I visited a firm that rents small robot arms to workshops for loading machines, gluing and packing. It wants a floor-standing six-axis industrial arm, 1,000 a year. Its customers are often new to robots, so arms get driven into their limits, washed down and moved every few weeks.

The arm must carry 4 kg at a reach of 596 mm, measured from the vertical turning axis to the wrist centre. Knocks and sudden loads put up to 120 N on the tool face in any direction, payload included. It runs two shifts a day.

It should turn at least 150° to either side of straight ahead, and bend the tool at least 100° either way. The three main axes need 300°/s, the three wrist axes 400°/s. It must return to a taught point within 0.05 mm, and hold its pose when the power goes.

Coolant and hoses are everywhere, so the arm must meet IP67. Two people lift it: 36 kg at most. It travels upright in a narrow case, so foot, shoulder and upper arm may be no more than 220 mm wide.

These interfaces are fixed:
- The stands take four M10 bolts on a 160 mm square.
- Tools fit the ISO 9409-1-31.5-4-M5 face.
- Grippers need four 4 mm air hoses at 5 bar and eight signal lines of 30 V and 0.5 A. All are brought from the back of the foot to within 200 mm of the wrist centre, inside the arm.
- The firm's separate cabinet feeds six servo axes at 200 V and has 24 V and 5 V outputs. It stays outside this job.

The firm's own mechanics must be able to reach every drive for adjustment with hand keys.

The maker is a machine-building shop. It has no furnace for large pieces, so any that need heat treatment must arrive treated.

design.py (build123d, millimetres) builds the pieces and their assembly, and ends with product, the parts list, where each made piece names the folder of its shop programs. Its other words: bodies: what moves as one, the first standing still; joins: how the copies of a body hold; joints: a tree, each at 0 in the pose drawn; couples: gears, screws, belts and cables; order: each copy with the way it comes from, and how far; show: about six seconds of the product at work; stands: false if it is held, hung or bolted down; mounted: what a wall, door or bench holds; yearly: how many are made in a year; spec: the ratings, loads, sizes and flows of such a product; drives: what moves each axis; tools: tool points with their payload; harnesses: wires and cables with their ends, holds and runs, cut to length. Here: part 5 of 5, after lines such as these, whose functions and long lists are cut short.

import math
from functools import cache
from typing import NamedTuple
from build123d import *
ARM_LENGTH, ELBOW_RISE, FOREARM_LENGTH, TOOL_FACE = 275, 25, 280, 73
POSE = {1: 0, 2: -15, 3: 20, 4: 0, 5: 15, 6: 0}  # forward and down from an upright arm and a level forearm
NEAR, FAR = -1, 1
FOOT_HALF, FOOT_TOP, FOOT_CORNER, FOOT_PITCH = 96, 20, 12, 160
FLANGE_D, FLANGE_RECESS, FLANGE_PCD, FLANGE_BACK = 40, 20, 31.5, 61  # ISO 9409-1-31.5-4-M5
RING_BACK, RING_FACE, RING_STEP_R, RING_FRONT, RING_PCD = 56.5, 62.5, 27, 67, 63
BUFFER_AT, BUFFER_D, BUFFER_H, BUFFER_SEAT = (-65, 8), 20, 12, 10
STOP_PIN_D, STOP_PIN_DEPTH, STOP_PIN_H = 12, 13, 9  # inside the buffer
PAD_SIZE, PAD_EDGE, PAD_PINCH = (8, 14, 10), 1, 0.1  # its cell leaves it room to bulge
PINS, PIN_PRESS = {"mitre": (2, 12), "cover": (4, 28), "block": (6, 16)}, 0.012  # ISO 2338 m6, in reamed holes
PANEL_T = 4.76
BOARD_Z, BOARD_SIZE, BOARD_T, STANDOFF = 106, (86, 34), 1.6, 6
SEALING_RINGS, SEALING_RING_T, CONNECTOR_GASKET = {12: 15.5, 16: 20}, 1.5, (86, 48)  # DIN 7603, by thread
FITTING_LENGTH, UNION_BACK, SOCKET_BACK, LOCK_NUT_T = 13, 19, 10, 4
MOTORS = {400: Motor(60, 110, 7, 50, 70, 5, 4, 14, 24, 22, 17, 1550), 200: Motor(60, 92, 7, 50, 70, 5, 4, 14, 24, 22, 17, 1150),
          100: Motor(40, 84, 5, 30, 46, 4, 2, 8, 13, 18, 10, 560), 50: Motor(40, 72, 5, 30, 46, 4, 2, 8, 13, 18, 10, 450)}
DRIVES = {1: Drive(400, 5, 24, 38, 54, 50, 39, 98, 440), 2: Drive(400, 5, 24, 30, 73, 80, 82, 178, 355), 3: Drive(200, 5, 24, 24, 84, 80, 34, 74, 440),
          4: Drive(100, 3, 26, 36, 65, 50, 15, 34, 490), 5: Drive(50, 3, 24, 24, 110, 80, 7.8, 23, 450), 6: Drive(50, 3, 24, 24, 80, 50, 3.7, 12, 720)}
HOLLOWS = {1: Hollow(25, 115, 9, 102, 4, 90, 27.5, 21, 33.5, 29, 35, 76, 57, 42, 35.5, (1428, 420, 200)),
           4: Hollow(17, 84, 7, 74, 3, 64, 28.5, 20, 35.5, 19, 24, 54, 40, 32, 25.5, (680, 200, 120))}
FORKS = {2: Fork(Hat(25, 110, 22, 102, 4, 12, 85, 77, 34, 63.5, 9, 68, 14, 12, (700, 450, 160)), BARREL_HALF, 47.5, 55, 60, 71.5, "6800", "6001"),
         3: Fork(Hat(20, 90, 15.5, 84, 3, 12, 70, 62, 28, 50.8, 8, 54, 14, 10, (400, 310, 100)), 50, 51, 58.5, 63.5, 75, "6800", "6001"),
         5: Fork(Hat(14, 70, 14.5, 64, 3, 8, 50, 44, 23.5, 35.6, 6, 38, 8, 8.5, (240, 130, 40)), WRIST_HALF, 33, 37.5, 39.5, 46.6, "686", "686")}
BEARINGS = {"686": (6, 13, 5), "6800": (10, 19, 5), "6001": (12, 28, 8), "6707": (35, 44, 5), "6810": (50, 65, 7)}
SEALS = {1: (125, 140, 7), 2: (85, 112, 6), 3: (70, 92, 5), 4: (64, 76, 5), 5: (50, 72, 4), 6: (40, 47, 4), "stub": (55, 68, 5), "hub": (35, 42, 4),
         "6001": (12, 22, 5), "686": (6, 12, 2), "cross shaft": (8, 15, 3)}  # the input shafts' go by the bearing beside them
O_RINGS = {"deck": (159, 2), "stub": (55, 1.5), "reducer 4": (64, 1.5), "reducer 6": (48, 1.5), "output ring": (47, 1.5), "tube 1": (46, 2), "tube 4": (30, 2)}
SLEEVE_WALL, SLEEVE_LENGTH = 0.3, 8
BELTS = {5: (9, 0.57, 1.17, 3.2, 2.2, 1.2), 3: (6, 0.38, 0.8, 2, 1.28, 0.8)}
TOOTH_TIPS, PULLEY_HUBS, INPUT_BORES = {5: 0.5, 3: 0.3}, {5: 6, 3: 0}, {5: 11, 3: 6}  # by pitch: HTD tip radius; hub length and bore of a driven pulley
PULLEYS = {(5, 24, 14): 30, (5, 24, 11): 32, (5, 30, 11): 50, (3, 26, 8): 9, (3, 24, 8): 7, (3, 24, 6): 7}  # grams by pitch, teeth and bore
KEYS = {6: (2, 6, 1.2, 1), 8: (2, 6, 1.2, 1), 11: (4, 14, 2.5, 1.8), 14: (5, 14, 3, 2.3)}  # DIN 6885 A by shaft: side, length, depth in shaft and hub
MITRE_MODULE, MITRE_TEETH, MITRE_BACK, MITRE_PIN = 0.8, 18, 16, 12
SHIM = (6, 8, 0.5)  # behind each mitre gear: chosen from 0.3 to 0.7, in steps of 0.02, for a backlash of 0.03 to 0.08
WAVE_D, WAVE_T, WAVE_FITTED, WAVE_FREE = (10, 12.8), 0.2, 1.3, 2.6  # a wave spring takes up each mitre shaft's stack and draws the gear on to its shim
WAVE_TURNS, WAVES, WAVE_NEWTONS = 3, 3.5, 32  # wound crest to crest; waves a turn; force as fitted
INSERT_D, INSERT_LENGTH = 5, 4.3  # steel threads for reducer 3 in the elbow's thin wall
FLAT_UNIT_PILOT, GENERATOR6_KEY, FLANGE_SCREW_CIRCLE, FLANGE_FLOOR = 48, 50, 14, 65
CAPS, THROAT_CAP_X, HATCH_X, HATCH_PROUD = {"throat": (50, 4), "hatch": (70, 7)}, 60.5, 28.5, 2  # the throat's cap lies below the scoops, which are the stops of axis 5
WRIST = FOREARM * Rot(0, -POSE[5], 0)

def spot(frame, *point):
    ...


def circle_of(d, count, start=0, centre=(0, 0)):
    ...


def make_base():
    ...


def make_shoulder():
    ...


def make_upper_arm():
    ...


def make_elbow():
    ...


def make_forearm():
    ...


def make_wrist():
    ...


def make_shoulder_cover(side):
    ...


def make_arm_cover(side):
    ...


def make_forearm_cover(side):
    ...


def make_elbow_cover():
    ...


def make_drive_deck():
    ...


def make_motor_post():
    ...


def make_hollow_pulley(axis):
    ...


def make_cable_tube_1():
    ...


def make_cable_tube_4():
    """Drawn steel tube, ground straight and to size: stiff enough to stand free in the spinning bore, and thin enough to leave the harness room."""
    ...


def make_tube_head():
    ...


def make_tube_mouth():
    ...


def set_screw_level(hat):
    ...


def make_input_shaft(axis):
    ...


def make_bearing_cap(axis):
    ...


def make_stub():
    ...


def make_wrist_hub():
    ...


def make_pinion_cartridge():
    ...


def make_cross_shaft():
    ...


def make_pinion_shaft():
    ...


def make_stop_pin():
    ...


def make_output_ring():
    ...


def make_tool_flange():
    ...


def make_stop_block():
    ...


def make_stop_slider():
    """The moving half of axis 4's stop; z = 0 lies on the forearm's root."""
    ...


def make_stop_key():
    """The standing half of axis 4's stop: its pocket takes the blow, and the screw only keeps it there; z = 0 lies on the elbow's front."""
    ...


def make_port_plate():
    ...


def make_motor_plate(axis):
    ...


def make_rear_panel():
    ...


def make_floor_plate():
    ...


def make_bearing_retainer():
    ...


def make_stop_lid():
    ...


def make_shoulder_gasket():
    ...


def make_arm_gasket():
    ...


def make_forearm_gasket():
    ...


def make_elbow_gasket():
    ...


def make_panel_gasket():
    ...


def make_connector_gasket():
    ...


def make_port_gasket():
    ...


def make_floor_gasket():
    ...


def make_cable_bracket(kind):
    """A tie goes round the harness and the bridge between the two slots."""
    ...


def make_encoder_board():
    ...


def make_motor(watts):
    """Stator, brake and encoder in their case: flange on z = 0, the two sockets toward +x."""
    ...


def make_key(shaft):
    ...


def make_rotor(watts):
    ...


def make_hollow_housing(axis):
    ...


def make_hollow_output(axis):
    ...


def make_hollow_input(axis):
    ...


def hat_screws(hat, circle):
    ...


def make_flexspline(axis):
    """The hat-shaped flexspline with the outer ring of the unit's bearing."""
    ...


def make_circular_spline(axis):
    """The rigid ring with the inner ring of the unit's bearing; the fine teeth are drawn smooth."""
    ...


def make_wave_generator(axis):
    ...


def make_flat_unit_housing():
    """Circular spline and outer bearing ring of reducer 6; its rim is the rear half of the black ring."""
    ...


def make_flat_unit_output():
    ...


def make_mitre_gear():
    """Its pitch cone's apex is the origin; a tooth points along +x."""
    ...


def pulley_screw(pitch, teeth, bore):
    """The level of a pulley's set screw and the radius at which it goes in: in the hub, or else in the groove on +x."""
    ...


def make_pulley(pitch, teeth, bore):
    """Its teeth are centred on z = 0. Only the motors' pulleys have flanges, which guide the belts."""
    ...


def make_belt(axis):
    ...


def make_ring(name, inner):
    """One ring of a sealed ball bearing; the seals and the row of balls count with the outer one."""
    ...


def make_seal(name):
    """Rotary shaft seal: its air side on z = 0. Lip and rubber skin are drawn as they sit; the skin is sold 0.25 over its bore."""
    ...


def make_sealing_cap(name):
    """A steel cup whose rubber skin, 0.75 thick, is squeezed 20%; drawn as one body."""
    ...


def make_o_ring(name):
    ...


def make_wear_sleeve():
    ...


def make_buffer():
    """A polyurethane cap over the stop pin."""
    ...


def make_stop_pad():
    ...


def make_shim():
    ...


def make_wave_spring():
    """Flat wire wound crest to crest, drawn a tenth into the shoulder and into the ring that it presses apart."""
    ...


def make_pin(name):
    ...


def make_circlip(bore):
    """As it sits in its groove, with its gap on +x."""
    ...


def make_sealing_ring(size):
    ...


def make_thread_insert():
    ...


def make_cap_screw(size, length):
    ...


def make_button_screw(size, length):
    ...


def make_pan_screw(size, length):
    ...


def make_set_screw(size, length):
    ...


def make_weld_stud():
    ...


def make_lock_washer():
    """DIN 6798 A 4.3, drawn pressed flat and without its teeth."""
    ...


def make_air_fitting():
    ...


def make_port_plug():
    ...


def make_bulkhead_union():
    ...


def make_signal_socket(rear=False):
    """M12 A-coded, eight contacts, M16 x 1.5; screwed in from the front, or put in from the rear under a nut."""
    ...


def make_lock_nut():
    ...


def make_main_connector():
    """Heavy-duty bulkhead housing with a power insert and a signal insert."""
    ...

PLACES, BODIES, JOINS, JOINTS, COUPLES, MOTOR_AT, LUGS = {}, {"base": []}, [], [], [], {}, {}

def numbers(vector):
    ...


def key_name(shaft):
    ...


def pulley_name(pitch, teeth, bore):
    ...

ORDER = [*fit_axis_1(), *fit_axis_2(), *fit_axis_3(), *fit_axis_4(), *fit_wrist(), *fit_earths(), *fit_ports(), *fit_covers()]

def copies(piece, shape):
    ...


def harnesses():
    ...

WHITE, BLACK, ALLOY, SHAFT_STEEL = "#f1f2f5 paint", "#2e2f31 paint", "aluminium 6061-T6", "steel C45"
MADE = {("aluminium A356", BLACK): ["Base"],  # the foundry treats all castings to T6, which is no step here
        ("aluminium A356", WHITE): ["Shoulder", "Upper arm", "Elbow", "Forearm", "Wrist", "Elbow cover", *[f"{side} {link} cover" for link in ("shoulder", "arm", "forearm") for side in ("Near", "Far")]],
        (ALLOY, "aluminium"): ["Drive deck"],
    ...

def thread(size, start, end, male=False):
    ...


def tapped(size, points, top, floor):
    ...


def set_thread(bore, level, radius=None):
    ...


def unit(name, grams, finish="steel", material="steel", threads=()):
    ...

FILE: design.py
def parts_list():
    pieces = {name: {"folder": name.lower().replace(" ", "_"), "material": material, "finish": finish} for (material, finish), names in MADE.items() for name in names}
    for watts, motor in MOTORS.items():
        name = f"AC servo motor {watts} W 200 V, {motor.frame} frame, short series, keyed shaft {motor.shaft} x {motor.shaft_length}, with 24 V brake and 17-bit multi-turn absolute encoder"
        pieces |= {f"Servo {watts} W": unit(name, 0.88 * motor.grams, "black paint"), f"Servo {watts} W rotor": unit(name, 0.12 * motor.grams)}
    for axis, h in HOLLOWS.items():
        name = f"strain wave reducer, sealed hollow shaft unit {h.size}, {DRIVES[axis].reduction} to 1, bore {h.bore}"
        pieces |= {f"Reducer {axis} housing": unit(name, h.grams[0]),
                   f"Reducer {axis} output": unit(name, h.grams[1], threads=tapped(h.screw, circle_of(h.output_circle, 12), h.face, h.face - 1.5 * h.screw)),
                   f"Reducer {axis} input": unit(name, h.grams[2], threads=tapped(3, circle_of(h.input_circle, 6), -h.end, 4.5 - h.end))}
    for axis, (hat, *_) in FORKS.items():
        name = f"strain wave reducer, hat unit {hat.size} with crossed roller bearing, {DRIVES[axis].reduction} to 1"
        pieces |= {f"Reducer {axis} flexspline": unit(name, hat.grams[0]),
                   f"Reducer {axis} circular spline": unit(name, hat.grams[1], threads=tapped(hat.screw, hat_screws(hat, hat.hub_circle), hat.length, hat.length - 9)),
                   f"Reducer {axis} wave generator": unit(name, hat.grams[2], threads=set_thread(hat.bore, set_screw_level(hat)))}
    name = f"strain wave reducer, flat cup unit 14 with crossed roller bearing, {DRIVES[6].reduction} to 1"
    pieces |= {"Reducer 6 housing": unit(name, 255, "blackened steel", threads=tapped(3, circle_of(RING_PCD, 8), RING_BACK, RING_BACK - 7.5)),
               "Reducer 6 output": unit(name, 70, threads=tapped(3, circle_of(FLANGE_SCREW_CIRCLE, 6), FLANGE_BACK, FLANGE_BACK - 5)),
               "Reducer 6 wave generator": unit(name, 40, threads=set_thread(8, GENERATOR6_KEY))}
    for axis, drive in DRIVES.items():
        pieces[f"Belt {axis}"] = unit(f"timing belt HTD {drive.belt_teeth * drive.pitch}-{drive.pitch}M-{BELTS[drive.pitch][0]}", drive.belt_teeth * drive.pitch ** 3 / 700, "black rubber", "rubber")
    for pitch, teeth, bore in PULLEYS:
        name = f"timing pulley HTD {pitch}M, {teeth} teeth, {'no' if bore == INPUT_BORES[pitch] else 'two'} flanges, for a belt of {BELTS[pitch][0]}, bore {bore} with keyway"
        pieces[pulley_name(pitch, teeth, bore)] = unit(name, PULLEYS[pitch, teeth, bore], "aluminium", "aluminium", set_thread(bore, *pulley_screw(pitch, teeth, bore)))
    pieces |= {key_name(shaft): unit(f"parallel key DIN6885 A {side} x {side} x {length}, steel C45", side * side * length / 135) for shaft, (side, length, *_) in KEYS.items()}
    pieces |= {f"Pin {d}x{length}": {"bought": f"ISO2338 {d}x{length}"} for d, length in PINS.values()}
    pieces |= {f"Sealing ring {size}": unit(f"flat sealing ring DIN 7603 {size} x {d} x {SEALING_RING_T}, aluminium", (d * d - size * size) / 320, "aluminium", "aluminium") for size, d in SEALING_RINGS.items()}
    for size, (bore, outside, width) in BEARINGS.items():
        special = {"686": "miniature ball bearing 686-2Z C3", "6810": "thin section ball bearing 6810-2RS"}.get(size)
        name, grams = f"{special} {bore}x{outside}x{width}" if special else f"BEARING {size}", (outside ** 2 - bore ** 2) * width / 230
        pieces |= {f"Bearing {size} outer ring": unit(name, 0.7 * grams), f"Bearing {size} inner ring": unit(name, 0.3 * grams)}
    for shaft, outside, width in SEALS.values():  # slimmer than DIN 3760 and made to order, as for all such arms
        pieces[f"Lip seal {shaft}x{outside}x{width}"] = unit(f"rotary shaft seal {shaft}x{outside}x{width} NBR", (outside ** 2 - shaft ** 2) * width / 800, "black rubber", "rubber NBR")
    pieces |= {f"O-ring {bore}x{cord}": {"bought": f"ORING {bore}x{cord}"} for bore, cord in O_RINGS.values()}
    pieces |= {f"Sealing cap {d}x{width}": unit(f"sealing cap {d}x{width} NBR", d * d / 170, "#dcdde0 rubber", "rubber NBR") for d, width in CAPS.values()}
    # Cap screws and plated screws are class 12.9, the others A2-70 and 45H.
    for kind, standard, finish in (("Cap", "ISO4762", "blackened steel"), ("Plated", "ISO4762", "zinc steel"),
                                   ("Stainless", "ISO4762", "stainless steel"), ("Button", "ISO7380", "stainless steel"), ("Pan", "ISO7045", "stainless steel"), ("Set", "ISO4026", "blackened steel")):
        pieces |= {name: {"bought": f"{standard} {name.split()[-1]}", "finish": finish} for name in PLACES if name.startswith(f"{kind} screw")}
    return pieces | {
        "Mitre gear": unit(f"mitre gear, module {MITRE_MODULE}, {MITRE_TEETH} teeth, hardened, bore 6 with a pin hole", 7),
        "Circlip 28": unit("bore circlip DIN 472 28 x 1.2", 1.8, "blackened steel", "spring steel") | {"flexible": True},
        "Circlip 13": unit("bore circlip without lugs SB 13 x 1", 0.4, "blackened steel", "spring steel") | {"flexible": True},
        "Thread insert": unit(f"solid thread insert M3 in M{INSERT_D} x {INSERT_LENGTH}", 0.4, "stainless steel", "stainless steel",
                              [thread(INSERT_D, (0, 0, 0), (0, 0, -INSERT_LENGTH), True), *tapped(3, [(0, 0)], 0, -INSERT_LENGTH)]),
        "Wear sleeve": unit(f"shaft wear sleeve {SEALS[1][0]}x{SLEEVE_LENGTH}", 7.4, "stainless steel", "stainless steel"),
        "Buffer": unit(f"polyurethane buffer cap {BUFFER_D}x{BUFFER_H} for a pin of {STOP_PIN_D}", 3, "#dcdde0 plastic", "polyurethane"),
        "Stop pad": unit("polyurethane spring bar 98 Shore A, {0} x {2}, {1} long".format(*PAD_SIZE), 1.5, "#b5322a rubber", "polyurethane rubber"),
        "Shim": unit("precision shim ring {} x {} x {}".format(*SHIM), 0.1),
        "Wave spring": unit(f"wave spring washer for a 13 mm bearing bore, {WAVE_TURNS} turns crest to crest, {WAVE_FREE} free, {WAVE_NEWTONS} N at {WAVE_FITTED}", 0.24, "stainless steel", "spring steel") | {"flexible": True},
        "Weld stud": unit(f"weld stud ISO 13918 IT 5 x {STANDOFF}, tapped M3", 0.8, "steel", "mild steel", tapped(3, [(0, 0)], STANDOFF, STANDOFF - 4)),
        "Main connector": unit("heavy-duty connector, bulkhead housing IP67 with two 36-way inserts, 10 A 250 V", 330, BLACK, "aluminium"),
        "Signal socket": unit("M12 panel socket, 8 pins, A-coded, 30 V 2 A", 18, "chrome", "brass", [thread(16, (0, 0, 0), (0, 0, -SOCKET_BACK), True)]),
        "Panel socket": unit("M12 panel socket, rear mounted, 8 pins, A-coded, 30 V 2 A", 18, "chrome", "brass", [thread(16, (0, 0, LOCK_NUT_T + 1), (0, 0, -PANEL_T), True)]),
        "Lock washer": unit("serrated lock washer DIN 6798 A 4.3", 0.14, "stainless steel", "stainless steel"),
        "Lock nut": unit("lock nut M16x1.5", 4, "chrome", "brass", [thread(16, (0, 0, LOCK_NUT_T), (0, 0, 0))]),
        "Bulkhead union": unit("push-in bulkhead union for 4 mm hose, 10 bar", 12, "chrome", "brass", [thread(12, (0, 0, 0), (0, 0, -17), True)]),
        "Air fitting": unit("push-in fitting M5 for 4 mm hose, 10 bar", 4, "chrome", "brass", [thread(5, (0, 0, 0), (0, 0, -4), True)]),
        "Port plug": unit("screw plug M5 with sealing ring", 1.5, "chrome", "brass", [thread(5, (0, 0, 0), (0, 0, -4), True)])}


def move(seconds, *angles):
    return {"move": {f"axis {axis}": angle - POSE[axis] for axis, angle in enumerate(angles, 1)}, "seconds": seconds}


SHOW = [move(1.2, 70, 25, 10, 0, 55, 90), move(0.5, 70, 45, 12, 0, 33, 90), move(0.5, 70, 20, 5, 0, 65, 90), move(1.6, -105, 10, -10, 90, 70, -120),
        move(0.6, -105, 35, -35, 90, 20, -280), move(0.5, -105, 10, -10, -45, 45, -120), move(1.3, *POSE.values())]

if __name__ == "__main__":
    assembly = Compound(children=[
        *copies("Base", make_base()),  # Base
        *copies("Shoulder", make_shoulder()),  # Shoulder
        *copies("Upper arm", make_upper_arm()),  # Upper arm
        *copies("Elbow", make_elbow()),  # Elbow
        *copies("Forearm", make_forearm()),  # Forearm
        *copies("Wrist", make_wrist()),  # Wrist
        *copies("Elbow cover", make_elbow_cover()),  # Elbow cover
        *copies("Far arm cover", make_arm_cover(FAR)),  # Far arm cover
        *copies("Far forearm cover", make_forearm_cover(FAR)),  # Far forearm cover
        *copies("Far shoulder cover", make_shoulder_cover(FAR)),  # Far shoulder cover
        *copies("Near arm cover", make_arm_cover(NEAR)),  # Near arm cover
        *copies("Near forearm cover", make_forearm_cover(NEAR)),  # Near forearm cover
        *copies("Near shoulder cover", make_shoulder_cover(NEAR)),  # Near shoulder cover
        *copies("Air fitting", make_air_fitting()),  # Air fitting
        *copies("Arm gasket", make_arm_gasket()),  # Arm gasket
        *copies("Bearing 686 inner ring", make_ring("686", True)),  # Bearing 686 inner ring
        *copies("Bearing 686 outer ring", make_ring("686", False)),  # Bearing 686 outer ring
        *copies("Bearing 6001 inner ring", make_ring("6001", True)),  # Bearing 6001 inner ring
        *copies("Bearing 6001 outer ring", make_ring("6001", False)),  # Bearing 6001 outer ring
        *copies("Bearing 6707 inner ring", make_ring("6707", True)),  # Bearing 6707 inner ring
        *copies("Bearing 6707 outer ring", make_ring("6707", False)),  # Bearing 6707 outer ring
        *copies("Bearing 6800 inner ring", make_ring("6800", True)),  # Bearing 6800 inner ring
        *copies("Bearing 6800 outer ring", make_ring("6800", False)),  # Bearing 6800 outer ring
        *copies("Bearing 6810 inner ring", make_ring("6810", True)),  # Bearing 6810 inner ring
        *copies("Bearing 6810 outer ring", make_ring("6810", False)),  # Bearing 6810 outer ring
        *copies("Bearing cap 2", make_bearing_cap(2)),  # Bearing cap 2
        *copies("Bearing cap 3", make_bearing_cap(3)),  # Bearing cap 3
        *copies("Bearing cap 5", make_bearing_cap(5)),  # Bearing cap 5
        *copies("Bearing retainer", make_bearing_retainer()),  # Bearing retainer
        *copies("Belt 1", make_belt(1)),  # Belt 1
        *copies("Belt 2", make_belt(2)),  # Belt 2
        *copies("Belt 3", make_belt(3)),  # Belt 3
        *copies("Belt 4", make_belt(4)),  # Belt 4
        *copies("Belt 5", make_belt(5)),  # Belt 5
        *copies("Belt 6", make_belt(6)),  # Belt 6
        *copies("Buffer", make_buffer()),  # Buffer
        *copies("Bulkhead union", make_bulkhead_union()),  # Bulkhead union
        *copies("Cable bracket long", make_cable_bracket("long")),  # Cable bracket long
        *copies("Cable bracket middle", make_cable_bracket("middle")),  # Cable bracket middle
        *copies("Cable bracket short", make_cable_bracket("short")),  # Cable bracket short
        *copies("Cable bracket tail", make_cable_bracket("tail")),  # Cable bracket tail
        *copies("Cable tube 1", make_cable_tube_1()),  # Cable tube 1
        *copies("Cable tube 4", make_cable_tube_4()),  # Cable tube 4
        *copies("Circlip 13", make_circlip(13)),  # Circlip 13
        *copies("Circlip 28", make_circlip(28)),  # Circlip 28
        *copies("Connector gasket", make_connector_gasket()),  # Connector gasket
        *copies("Cross shaft", make_cross_shaft()),  # Cross shaft
        *copies("Drive deck", make_drive_deck()),  # Drive deck
        *copies("Elbow gasket", make_elbow_gasket()),  # Elbow gasket
        *copies("Encoder board", make_encoder_board()),  # Encoder board
        *copies("Floor gasket", make_floor_gasket()),  # Floor gasket
        *copies("Floor plate", make_floor_plate()),  # Floor plate
        *copies("Forearm gasket", make_forearm_gasket()),  # Forearm gasket
        *copies("Hollow pulley 1", make_hollow_pulley(1)),  # Hollow pulley 1
        *copies("Hollow pulley 4", make_hollow_pulley(4)),  # Hollow pulley 4
        *copies("Input shaft 2", make_input_shaft(2)),  # Input shaft 2
        *copies("Input shaft 3", make_input_shaft(3)),  # Input shaft 3
        *copies("Input shaft 5", make_input_shaft(5)),  # Input shaft 5
        *copies("Key 2x2x6", make_key(8)),  # Key 2x2x6
        *copies("Key 4x4x14", make_key(11)),  # Key 4x4x14
        *copies("Key 5x5x14", make_key(14)),  # Key 5x5x14
        *copies("Lip seal 6x12x2", make_seal("686")),  # Lip seal 6x12x2
        *copies("Lip seal 8x15x3", make_seal("cross shaft")),  # Lip seal 8x15x3
        *copies("Lip seal 12x22x5", make_seal("6001")),  # Lip seal 12x22x5
        *copies("Lip seal 35x42x4", make_seal("hub")),  # Lip seal 35x42x4
        *copies("Lip seal 40x47x4", make_seal(6)),  # Lip seal 40x47x4
        *copies("Lip seal 50x72x4", make_seal(5)),  # Lip seal 50x72x4
        *copies("Lip seal 55x68x5", make_seal("stub")),  # Lip seal 55x68x5
        *copies("Lip seal 64x76x5", make_seal(4)),  # Lip seal 64x76x5
        *copies("Lip seal 70x92x5", make_seal(3)),  # Lip seal 70x92x5
        *copies("Lip seal 85x112x6", make_seal(2)),  # Lip seal 85x112x6
        *copies("Lip seal 125x140x7", make_seal(1)),  # Lip seal 125x140x7
        *copies("Lock nut", make_lock_nut()),  # Lock nut
        *copies("Lock washer", make_lock_washer()),  # Lock washer
        *copies("Main connector", make_main_connector()),  # Main connector
        *copies("Mitre gear", make_mitre_gear()),  # Mitre gear
        *copies("Motor plate 1", make_motor_plate(1)),  # Motor plate 1
        *copies("Motor plate 2", make_motor_plate(2)),  # Motor plate 2
        *copies("Motor plate 3", make_motor_plate(3)),  # Motor plate 3
        *copies("Motor plate 4", make_motor_plate(4)),  # Motor plate 4
        *copies("Motor plate 5", make_motor_plate(5)),  # Motor plate 5
        *copies("Motor post", make_motor_post()),  # Motor post
        *copies("O-ring 30x2", make_o_ring("tube 4")),  # O-ring 30x2
        *copies("O-ring 46x2", make_o_ring("tube 1")),  # O-ring 46x2
        *copies("O-ring 47x1.5", make_o_ring("output ring")),  # O-ring 47x1.5
        *copies("O-ring 48x1.5", make_o_ring("reducer 6")),  # O-ring 48x1.5
        *copies("O-ring 55x1.5", make_o_ring("stub")),  # O-ring 55x1.5
        *copies("O-ring 64x1.5", make_o_ring("reducer 4")),  # O-ring 64x1.5
        *copies("O-ring 159x2", make_o_ring("deck")),  # O-ring 159x2
        *copies("Output ring", make_output_ring()),  # Output ring
        *copies("Panel gasket", make_panel_gasket()),  # Panel gasket
        *copies("Panel socket", make_signal_socket(rear=True)),  # Panel socket
        *copies("Pin 2x12", make_pin("mitre")),  # Pin 2x12
        *copies("Pin 4x28", make_pin("cover")),  # Pin 4x28
        *copies("Pin 6x16", make_pin("block")),  # Pin 6x16
        *copies("Pinion cartridge", make_pinion_cartridge()),  # Pinion cartridge
        *copies("Pinion shaft", make_pinion_shaft()),  # Pinion shaft
        *copies("Port gasket", make_port_gasket()),  # Port gasket
        *copies("Port plate", make_port_plate()),  # Port plate
        *copies("Port plug", make_port_plug()),  # Port plug
        *copies("Pulley 3M 24 teeth bore 6", make_pulley(3, 24, 6)),  # Pulley 3M 24 teeth bore 6
        *copies("Pulley 3M 24 teeth bore 8", make_pulley(3, 24, 8)),  # Pulley 3M 24 teeth bore 8
        *copies("Pulley 3M 26 teeth bore 8", make_pulley(3, 26, 8)),  # Pulley 3M 26 teeth bore 8
        *copies("Pulley 5M 24 teeth bore 11", make_pulley(5, 24, 11)),  # Pulley 5M 24 teeth bore 11
        *copies("Pulley 5M 24 teeth bore 14", make_pulley(5, 24, 14)),  # Pulley 5M 24 teeth bore 14
        *copies("Pulley 5M 30 teeth bore 11", make_pulley(5, 30, 11)),  # Pulley 5M 30 teeth bore 11
        *copies("Rear panel", make_rear_panel()),  # Rear panel
        *copies("Reducer 1 housing", make_hollow_housing(1)),  # Reducer 1 housing
        *copies("Reducer 1 input", make_hollow_input(1)),  # Reducer 1 input
        *copies("Reducer 1 output", make_hollow_output(1)),  # Reducer 1 output
        *copies("Reducer 2 circular spline", make_circular_spline(2)),  # Reducer 2 circular spline
        *copies("Reducer 2 flexspline", make_flexspline(2)),  # Reducer 2 flexspline
        *copies("Reducer 2 wave generator", make_wave_generator(2)),  # Reducer 2 wave generator
        *copies("Reducer 3 circular spline", make_circular_spline(3)),  # Reducer 3 circular spline
        *copies("Reducer 3 flexspline", make_flexspline(3)),  # Reducer 3 flexspline
        *copies("Reducer 3 wave generator", make_wave_generator(3)),  # Reducer 3 wave generator
        *copies("Reducer 4 housing", make_hollow_housing(4)),  # Reducer 4 housing
        *copies("Reducer 4 input", make_hollow_input(4)),  # Reducer 4 input
        *copies("Reducer 4 output", make_hollow_output(4)),  # Reducer 4 output
        *copies("Reducer 5 circular spline", make_circular_spline(5)),  # Reducer 5 circular spline
        *copies("Reducer 5 flexspline", make_flexspline(5)),  # Reducer 5 flexspline
        *copies("Reducer 5 wave generator", make_wave_generator(5)),  # Reducer 5 wave generator
        *copies("Reducer 6 housing", make_flat_unit_housing()),  # Reducer 6 housing
        *copies("Reducer 6 output", make_flat_unit_output()),  # Reducer 6 output
        *copies("Reducer 6 wave generator", make_wave_generator(6)),  # Reducer 6 wave generator
        *copies("Sealing cap 50x4", make_sealing_cap("throat")),  # Sealing cap 50x4
        *copies("Sealing cap 70x7", make_sealing_cap("hatch")),  # Sealing cap 70x7
        *copies("Sealing ring 12", make_sealing_ring(12)),  # Sealing ring 12
        *copies("Sealing ring 16", make_sealing_ring(16)),  # Sealing ring 16
        *copies("Servo 50 W", make_motor(50)),  # Servo 50 W
        *copies("Servo 50 W rotor", make_rotor(50)),  # Servo 50 W rotor
        *copies("Servo 100 W", make_motor(100)),  # Servo 100 W
        *copies("Servo 100 W rotor", make_rotor(100)),  # Servo 100 W rotor
        *copies("Servo 200 W", make_motor(200)),  # Servo 200 W
        *copies("Servo 200 W rotor", make_rotor(200)),  # Servo 200 W rotor
        *copies("Servo 400 W", make_motor(400)),  # Servo 400 W
        *copies("Servo 400 W rotor", make_rotor(400)),  # Servo 400 W rotor
        *copies("Shim", make_shim()),  # Shim
        *copies("Shoulder gasket", make_shoulder_gasket()),  # Shoulder gasket
        *copies("Signal socket", make_signal_socket()),  # Signal socket
        *copies("Stop block", make_stop_block()),  # Stop block
        *copies("Stop key", make_stop_key()),  # Stop key
        *copies("Stop lid", make_stop_lid()),  # Stop lid
        *copies("Stop pad", make_stop_pad()),  # Stop pad
        *copies("Stop pin", make_stop_pin()),  # Stop pin
        *copies("Stop slider", make_stop_slider()),  # Stop slider
        *copies("Stub", make_stub()),  # Stub
        *copies("Thread insert", make_thread_insert()),  # Thread insert
        *copies("Tool flange", make_tool_flange()),  # Tool flange
        *copies("Tube head", make_tube_head()),  # Tube head
        *copies("Tube mouth", make_tube_mouth()),  # Tube mouth
        *copies("Wave spring", make_wave_spring()),  # Wave spring
        *copies("Wear sleeve", make_wear_sleeve()),  # Wear sleeve
        *copies("Weld stud", make_weld_stud()),  # Weld stud
        *copies("Wrist hub", make_wrist_hub()),  # Wrist hub
        *copies("Button screw M3x5", make_button_screw(3, 5)),  # Button screw M3x5
        *copies("Button screw M3x6", make_button_screw(3, 6)),  # Button screw M3x6
        *copies("Button screw M3x8", make_button_screw(3, 8)),  # Button screw M3x8
        *copies("Button screw M4x10", make_button_screw(4, 10)),  # Button screw M4x10
        *copies("Cap screw M3x6", make_cap_screw(3, 6)),  # Cap screw M3x6
        *copies("Cap screw M3x8", make_cap_screw(3, 8)),  # Cap screw M3x8
        *copies("Cap screw M3x12", make_cap_screw(3, 12)),  # Cap screw M3x12
        *copies("Cap screw M3x14", make_cap_screw(3, 14)),  # Cap screw M3x14
        *copies("Cap screw M3x20", make_cap_screw(3, 20)),  # Cap screw M3x20
        *copies("Cap screw M3x25", make_cap_screw(3, 25)),  # Cap screw M3x25
        *copies("Cap screw M4x10", make_cap_screw(4, 10)),  # Cap screw M4x10
        *copies("Cap screw M4x12", make_cap_screw(4, 12)),  # Cap screw M4x12
        *copies("Cap screw M4x20", make_cap_screw(4, 20)),  # Cap screw M4x20
        *copies("Cap screw M4x30", make_cap_screw(4, 30)),  # Cap screw M4x30
        *copies("Cap screw M5x12", make_cap_screw(5, 12)),  # Cap screw M5x12
        *copies("Cap screw M5x16", make_cap_screw(5, 16)),  # Cap screw M5x16
        *copies("Cap screw M5x45", make_cap_screw(5, 45)),  # Cap screw M5x45
        *copies("Cap screw M8x12", make_cap_screw(8, 12)),  # Cap screw M8x12
        *copies("Pan screw M4x6", make_pan_screw(4, 6)),  # Pan screw M4x6
        *copies("Plated screw M4x16", make_cap_screw(4, 16)),  # Plated screw M4x16
        *copies("Set screw M3x4", make_set_screw(3, 4)),  # Set screw M3x4
        *copies("Set screw M4x6", make_set_screw(4, 6)),  # Set screw M4x6
        *copies("Set screw M5x5", make_set_screw(5, 5)),  # Set screw M5x5
        *copies("Stainless screw M3x8", make_cap_screw(3, 8)),  # Stainless screw M3x8
        *copies("Stainless screw M3x10", make_cap_screw(3, 10)),  # Stainless screw M3x10
        *copies("Stainless screw M3x12", make_cap_screw(3, 12)),  # Stainless screw M3x12
        *copies("Stainless screw M4x8", make_cap_screw(4, 8)),  # Stainless screw M4x8
    ])

product = {
    "name": "Six-axis industrial arm, 4 kg",
    "yearly": 1000,
    "pieces": parts_list(),
    "bodies": BODIES,
    "joins": JOINS,
    "joints": JOINTS,
    "couples": COUPLES,
    "drives": [{"joint": f"axis {axis}", "by": MOTOR_AT[axis][0], "rated": drive.rated, "peak": drive.peak, "speed": drive.speed, "brake": True, **({"with": "axis 5"} if axis == 6 else {})}
               for axis, drive in DRIVES.items()],
    "tools": [{"on": "Tool flange-1", "at": numbers(spot(WRIST, -TOOL_FACE, 0, 0)), "payload_kg": 4}],
    "harnesses": harnesses(),
    "order": ORDER,
    "show": SHOW,
    "stands": False,
    "mounted": ["Base-1"],
    "spec": {"grams": 32000, "ip": 67, "mates": [["Tool flange-1", f"PCD {FLANGE_PCD}"], ["Base-1", f"holes {FOOT_PITCH}"]],
             "loads": [{"on": "Tool flange-1", "newtons": 120}]},  # the payload at 3 g
}
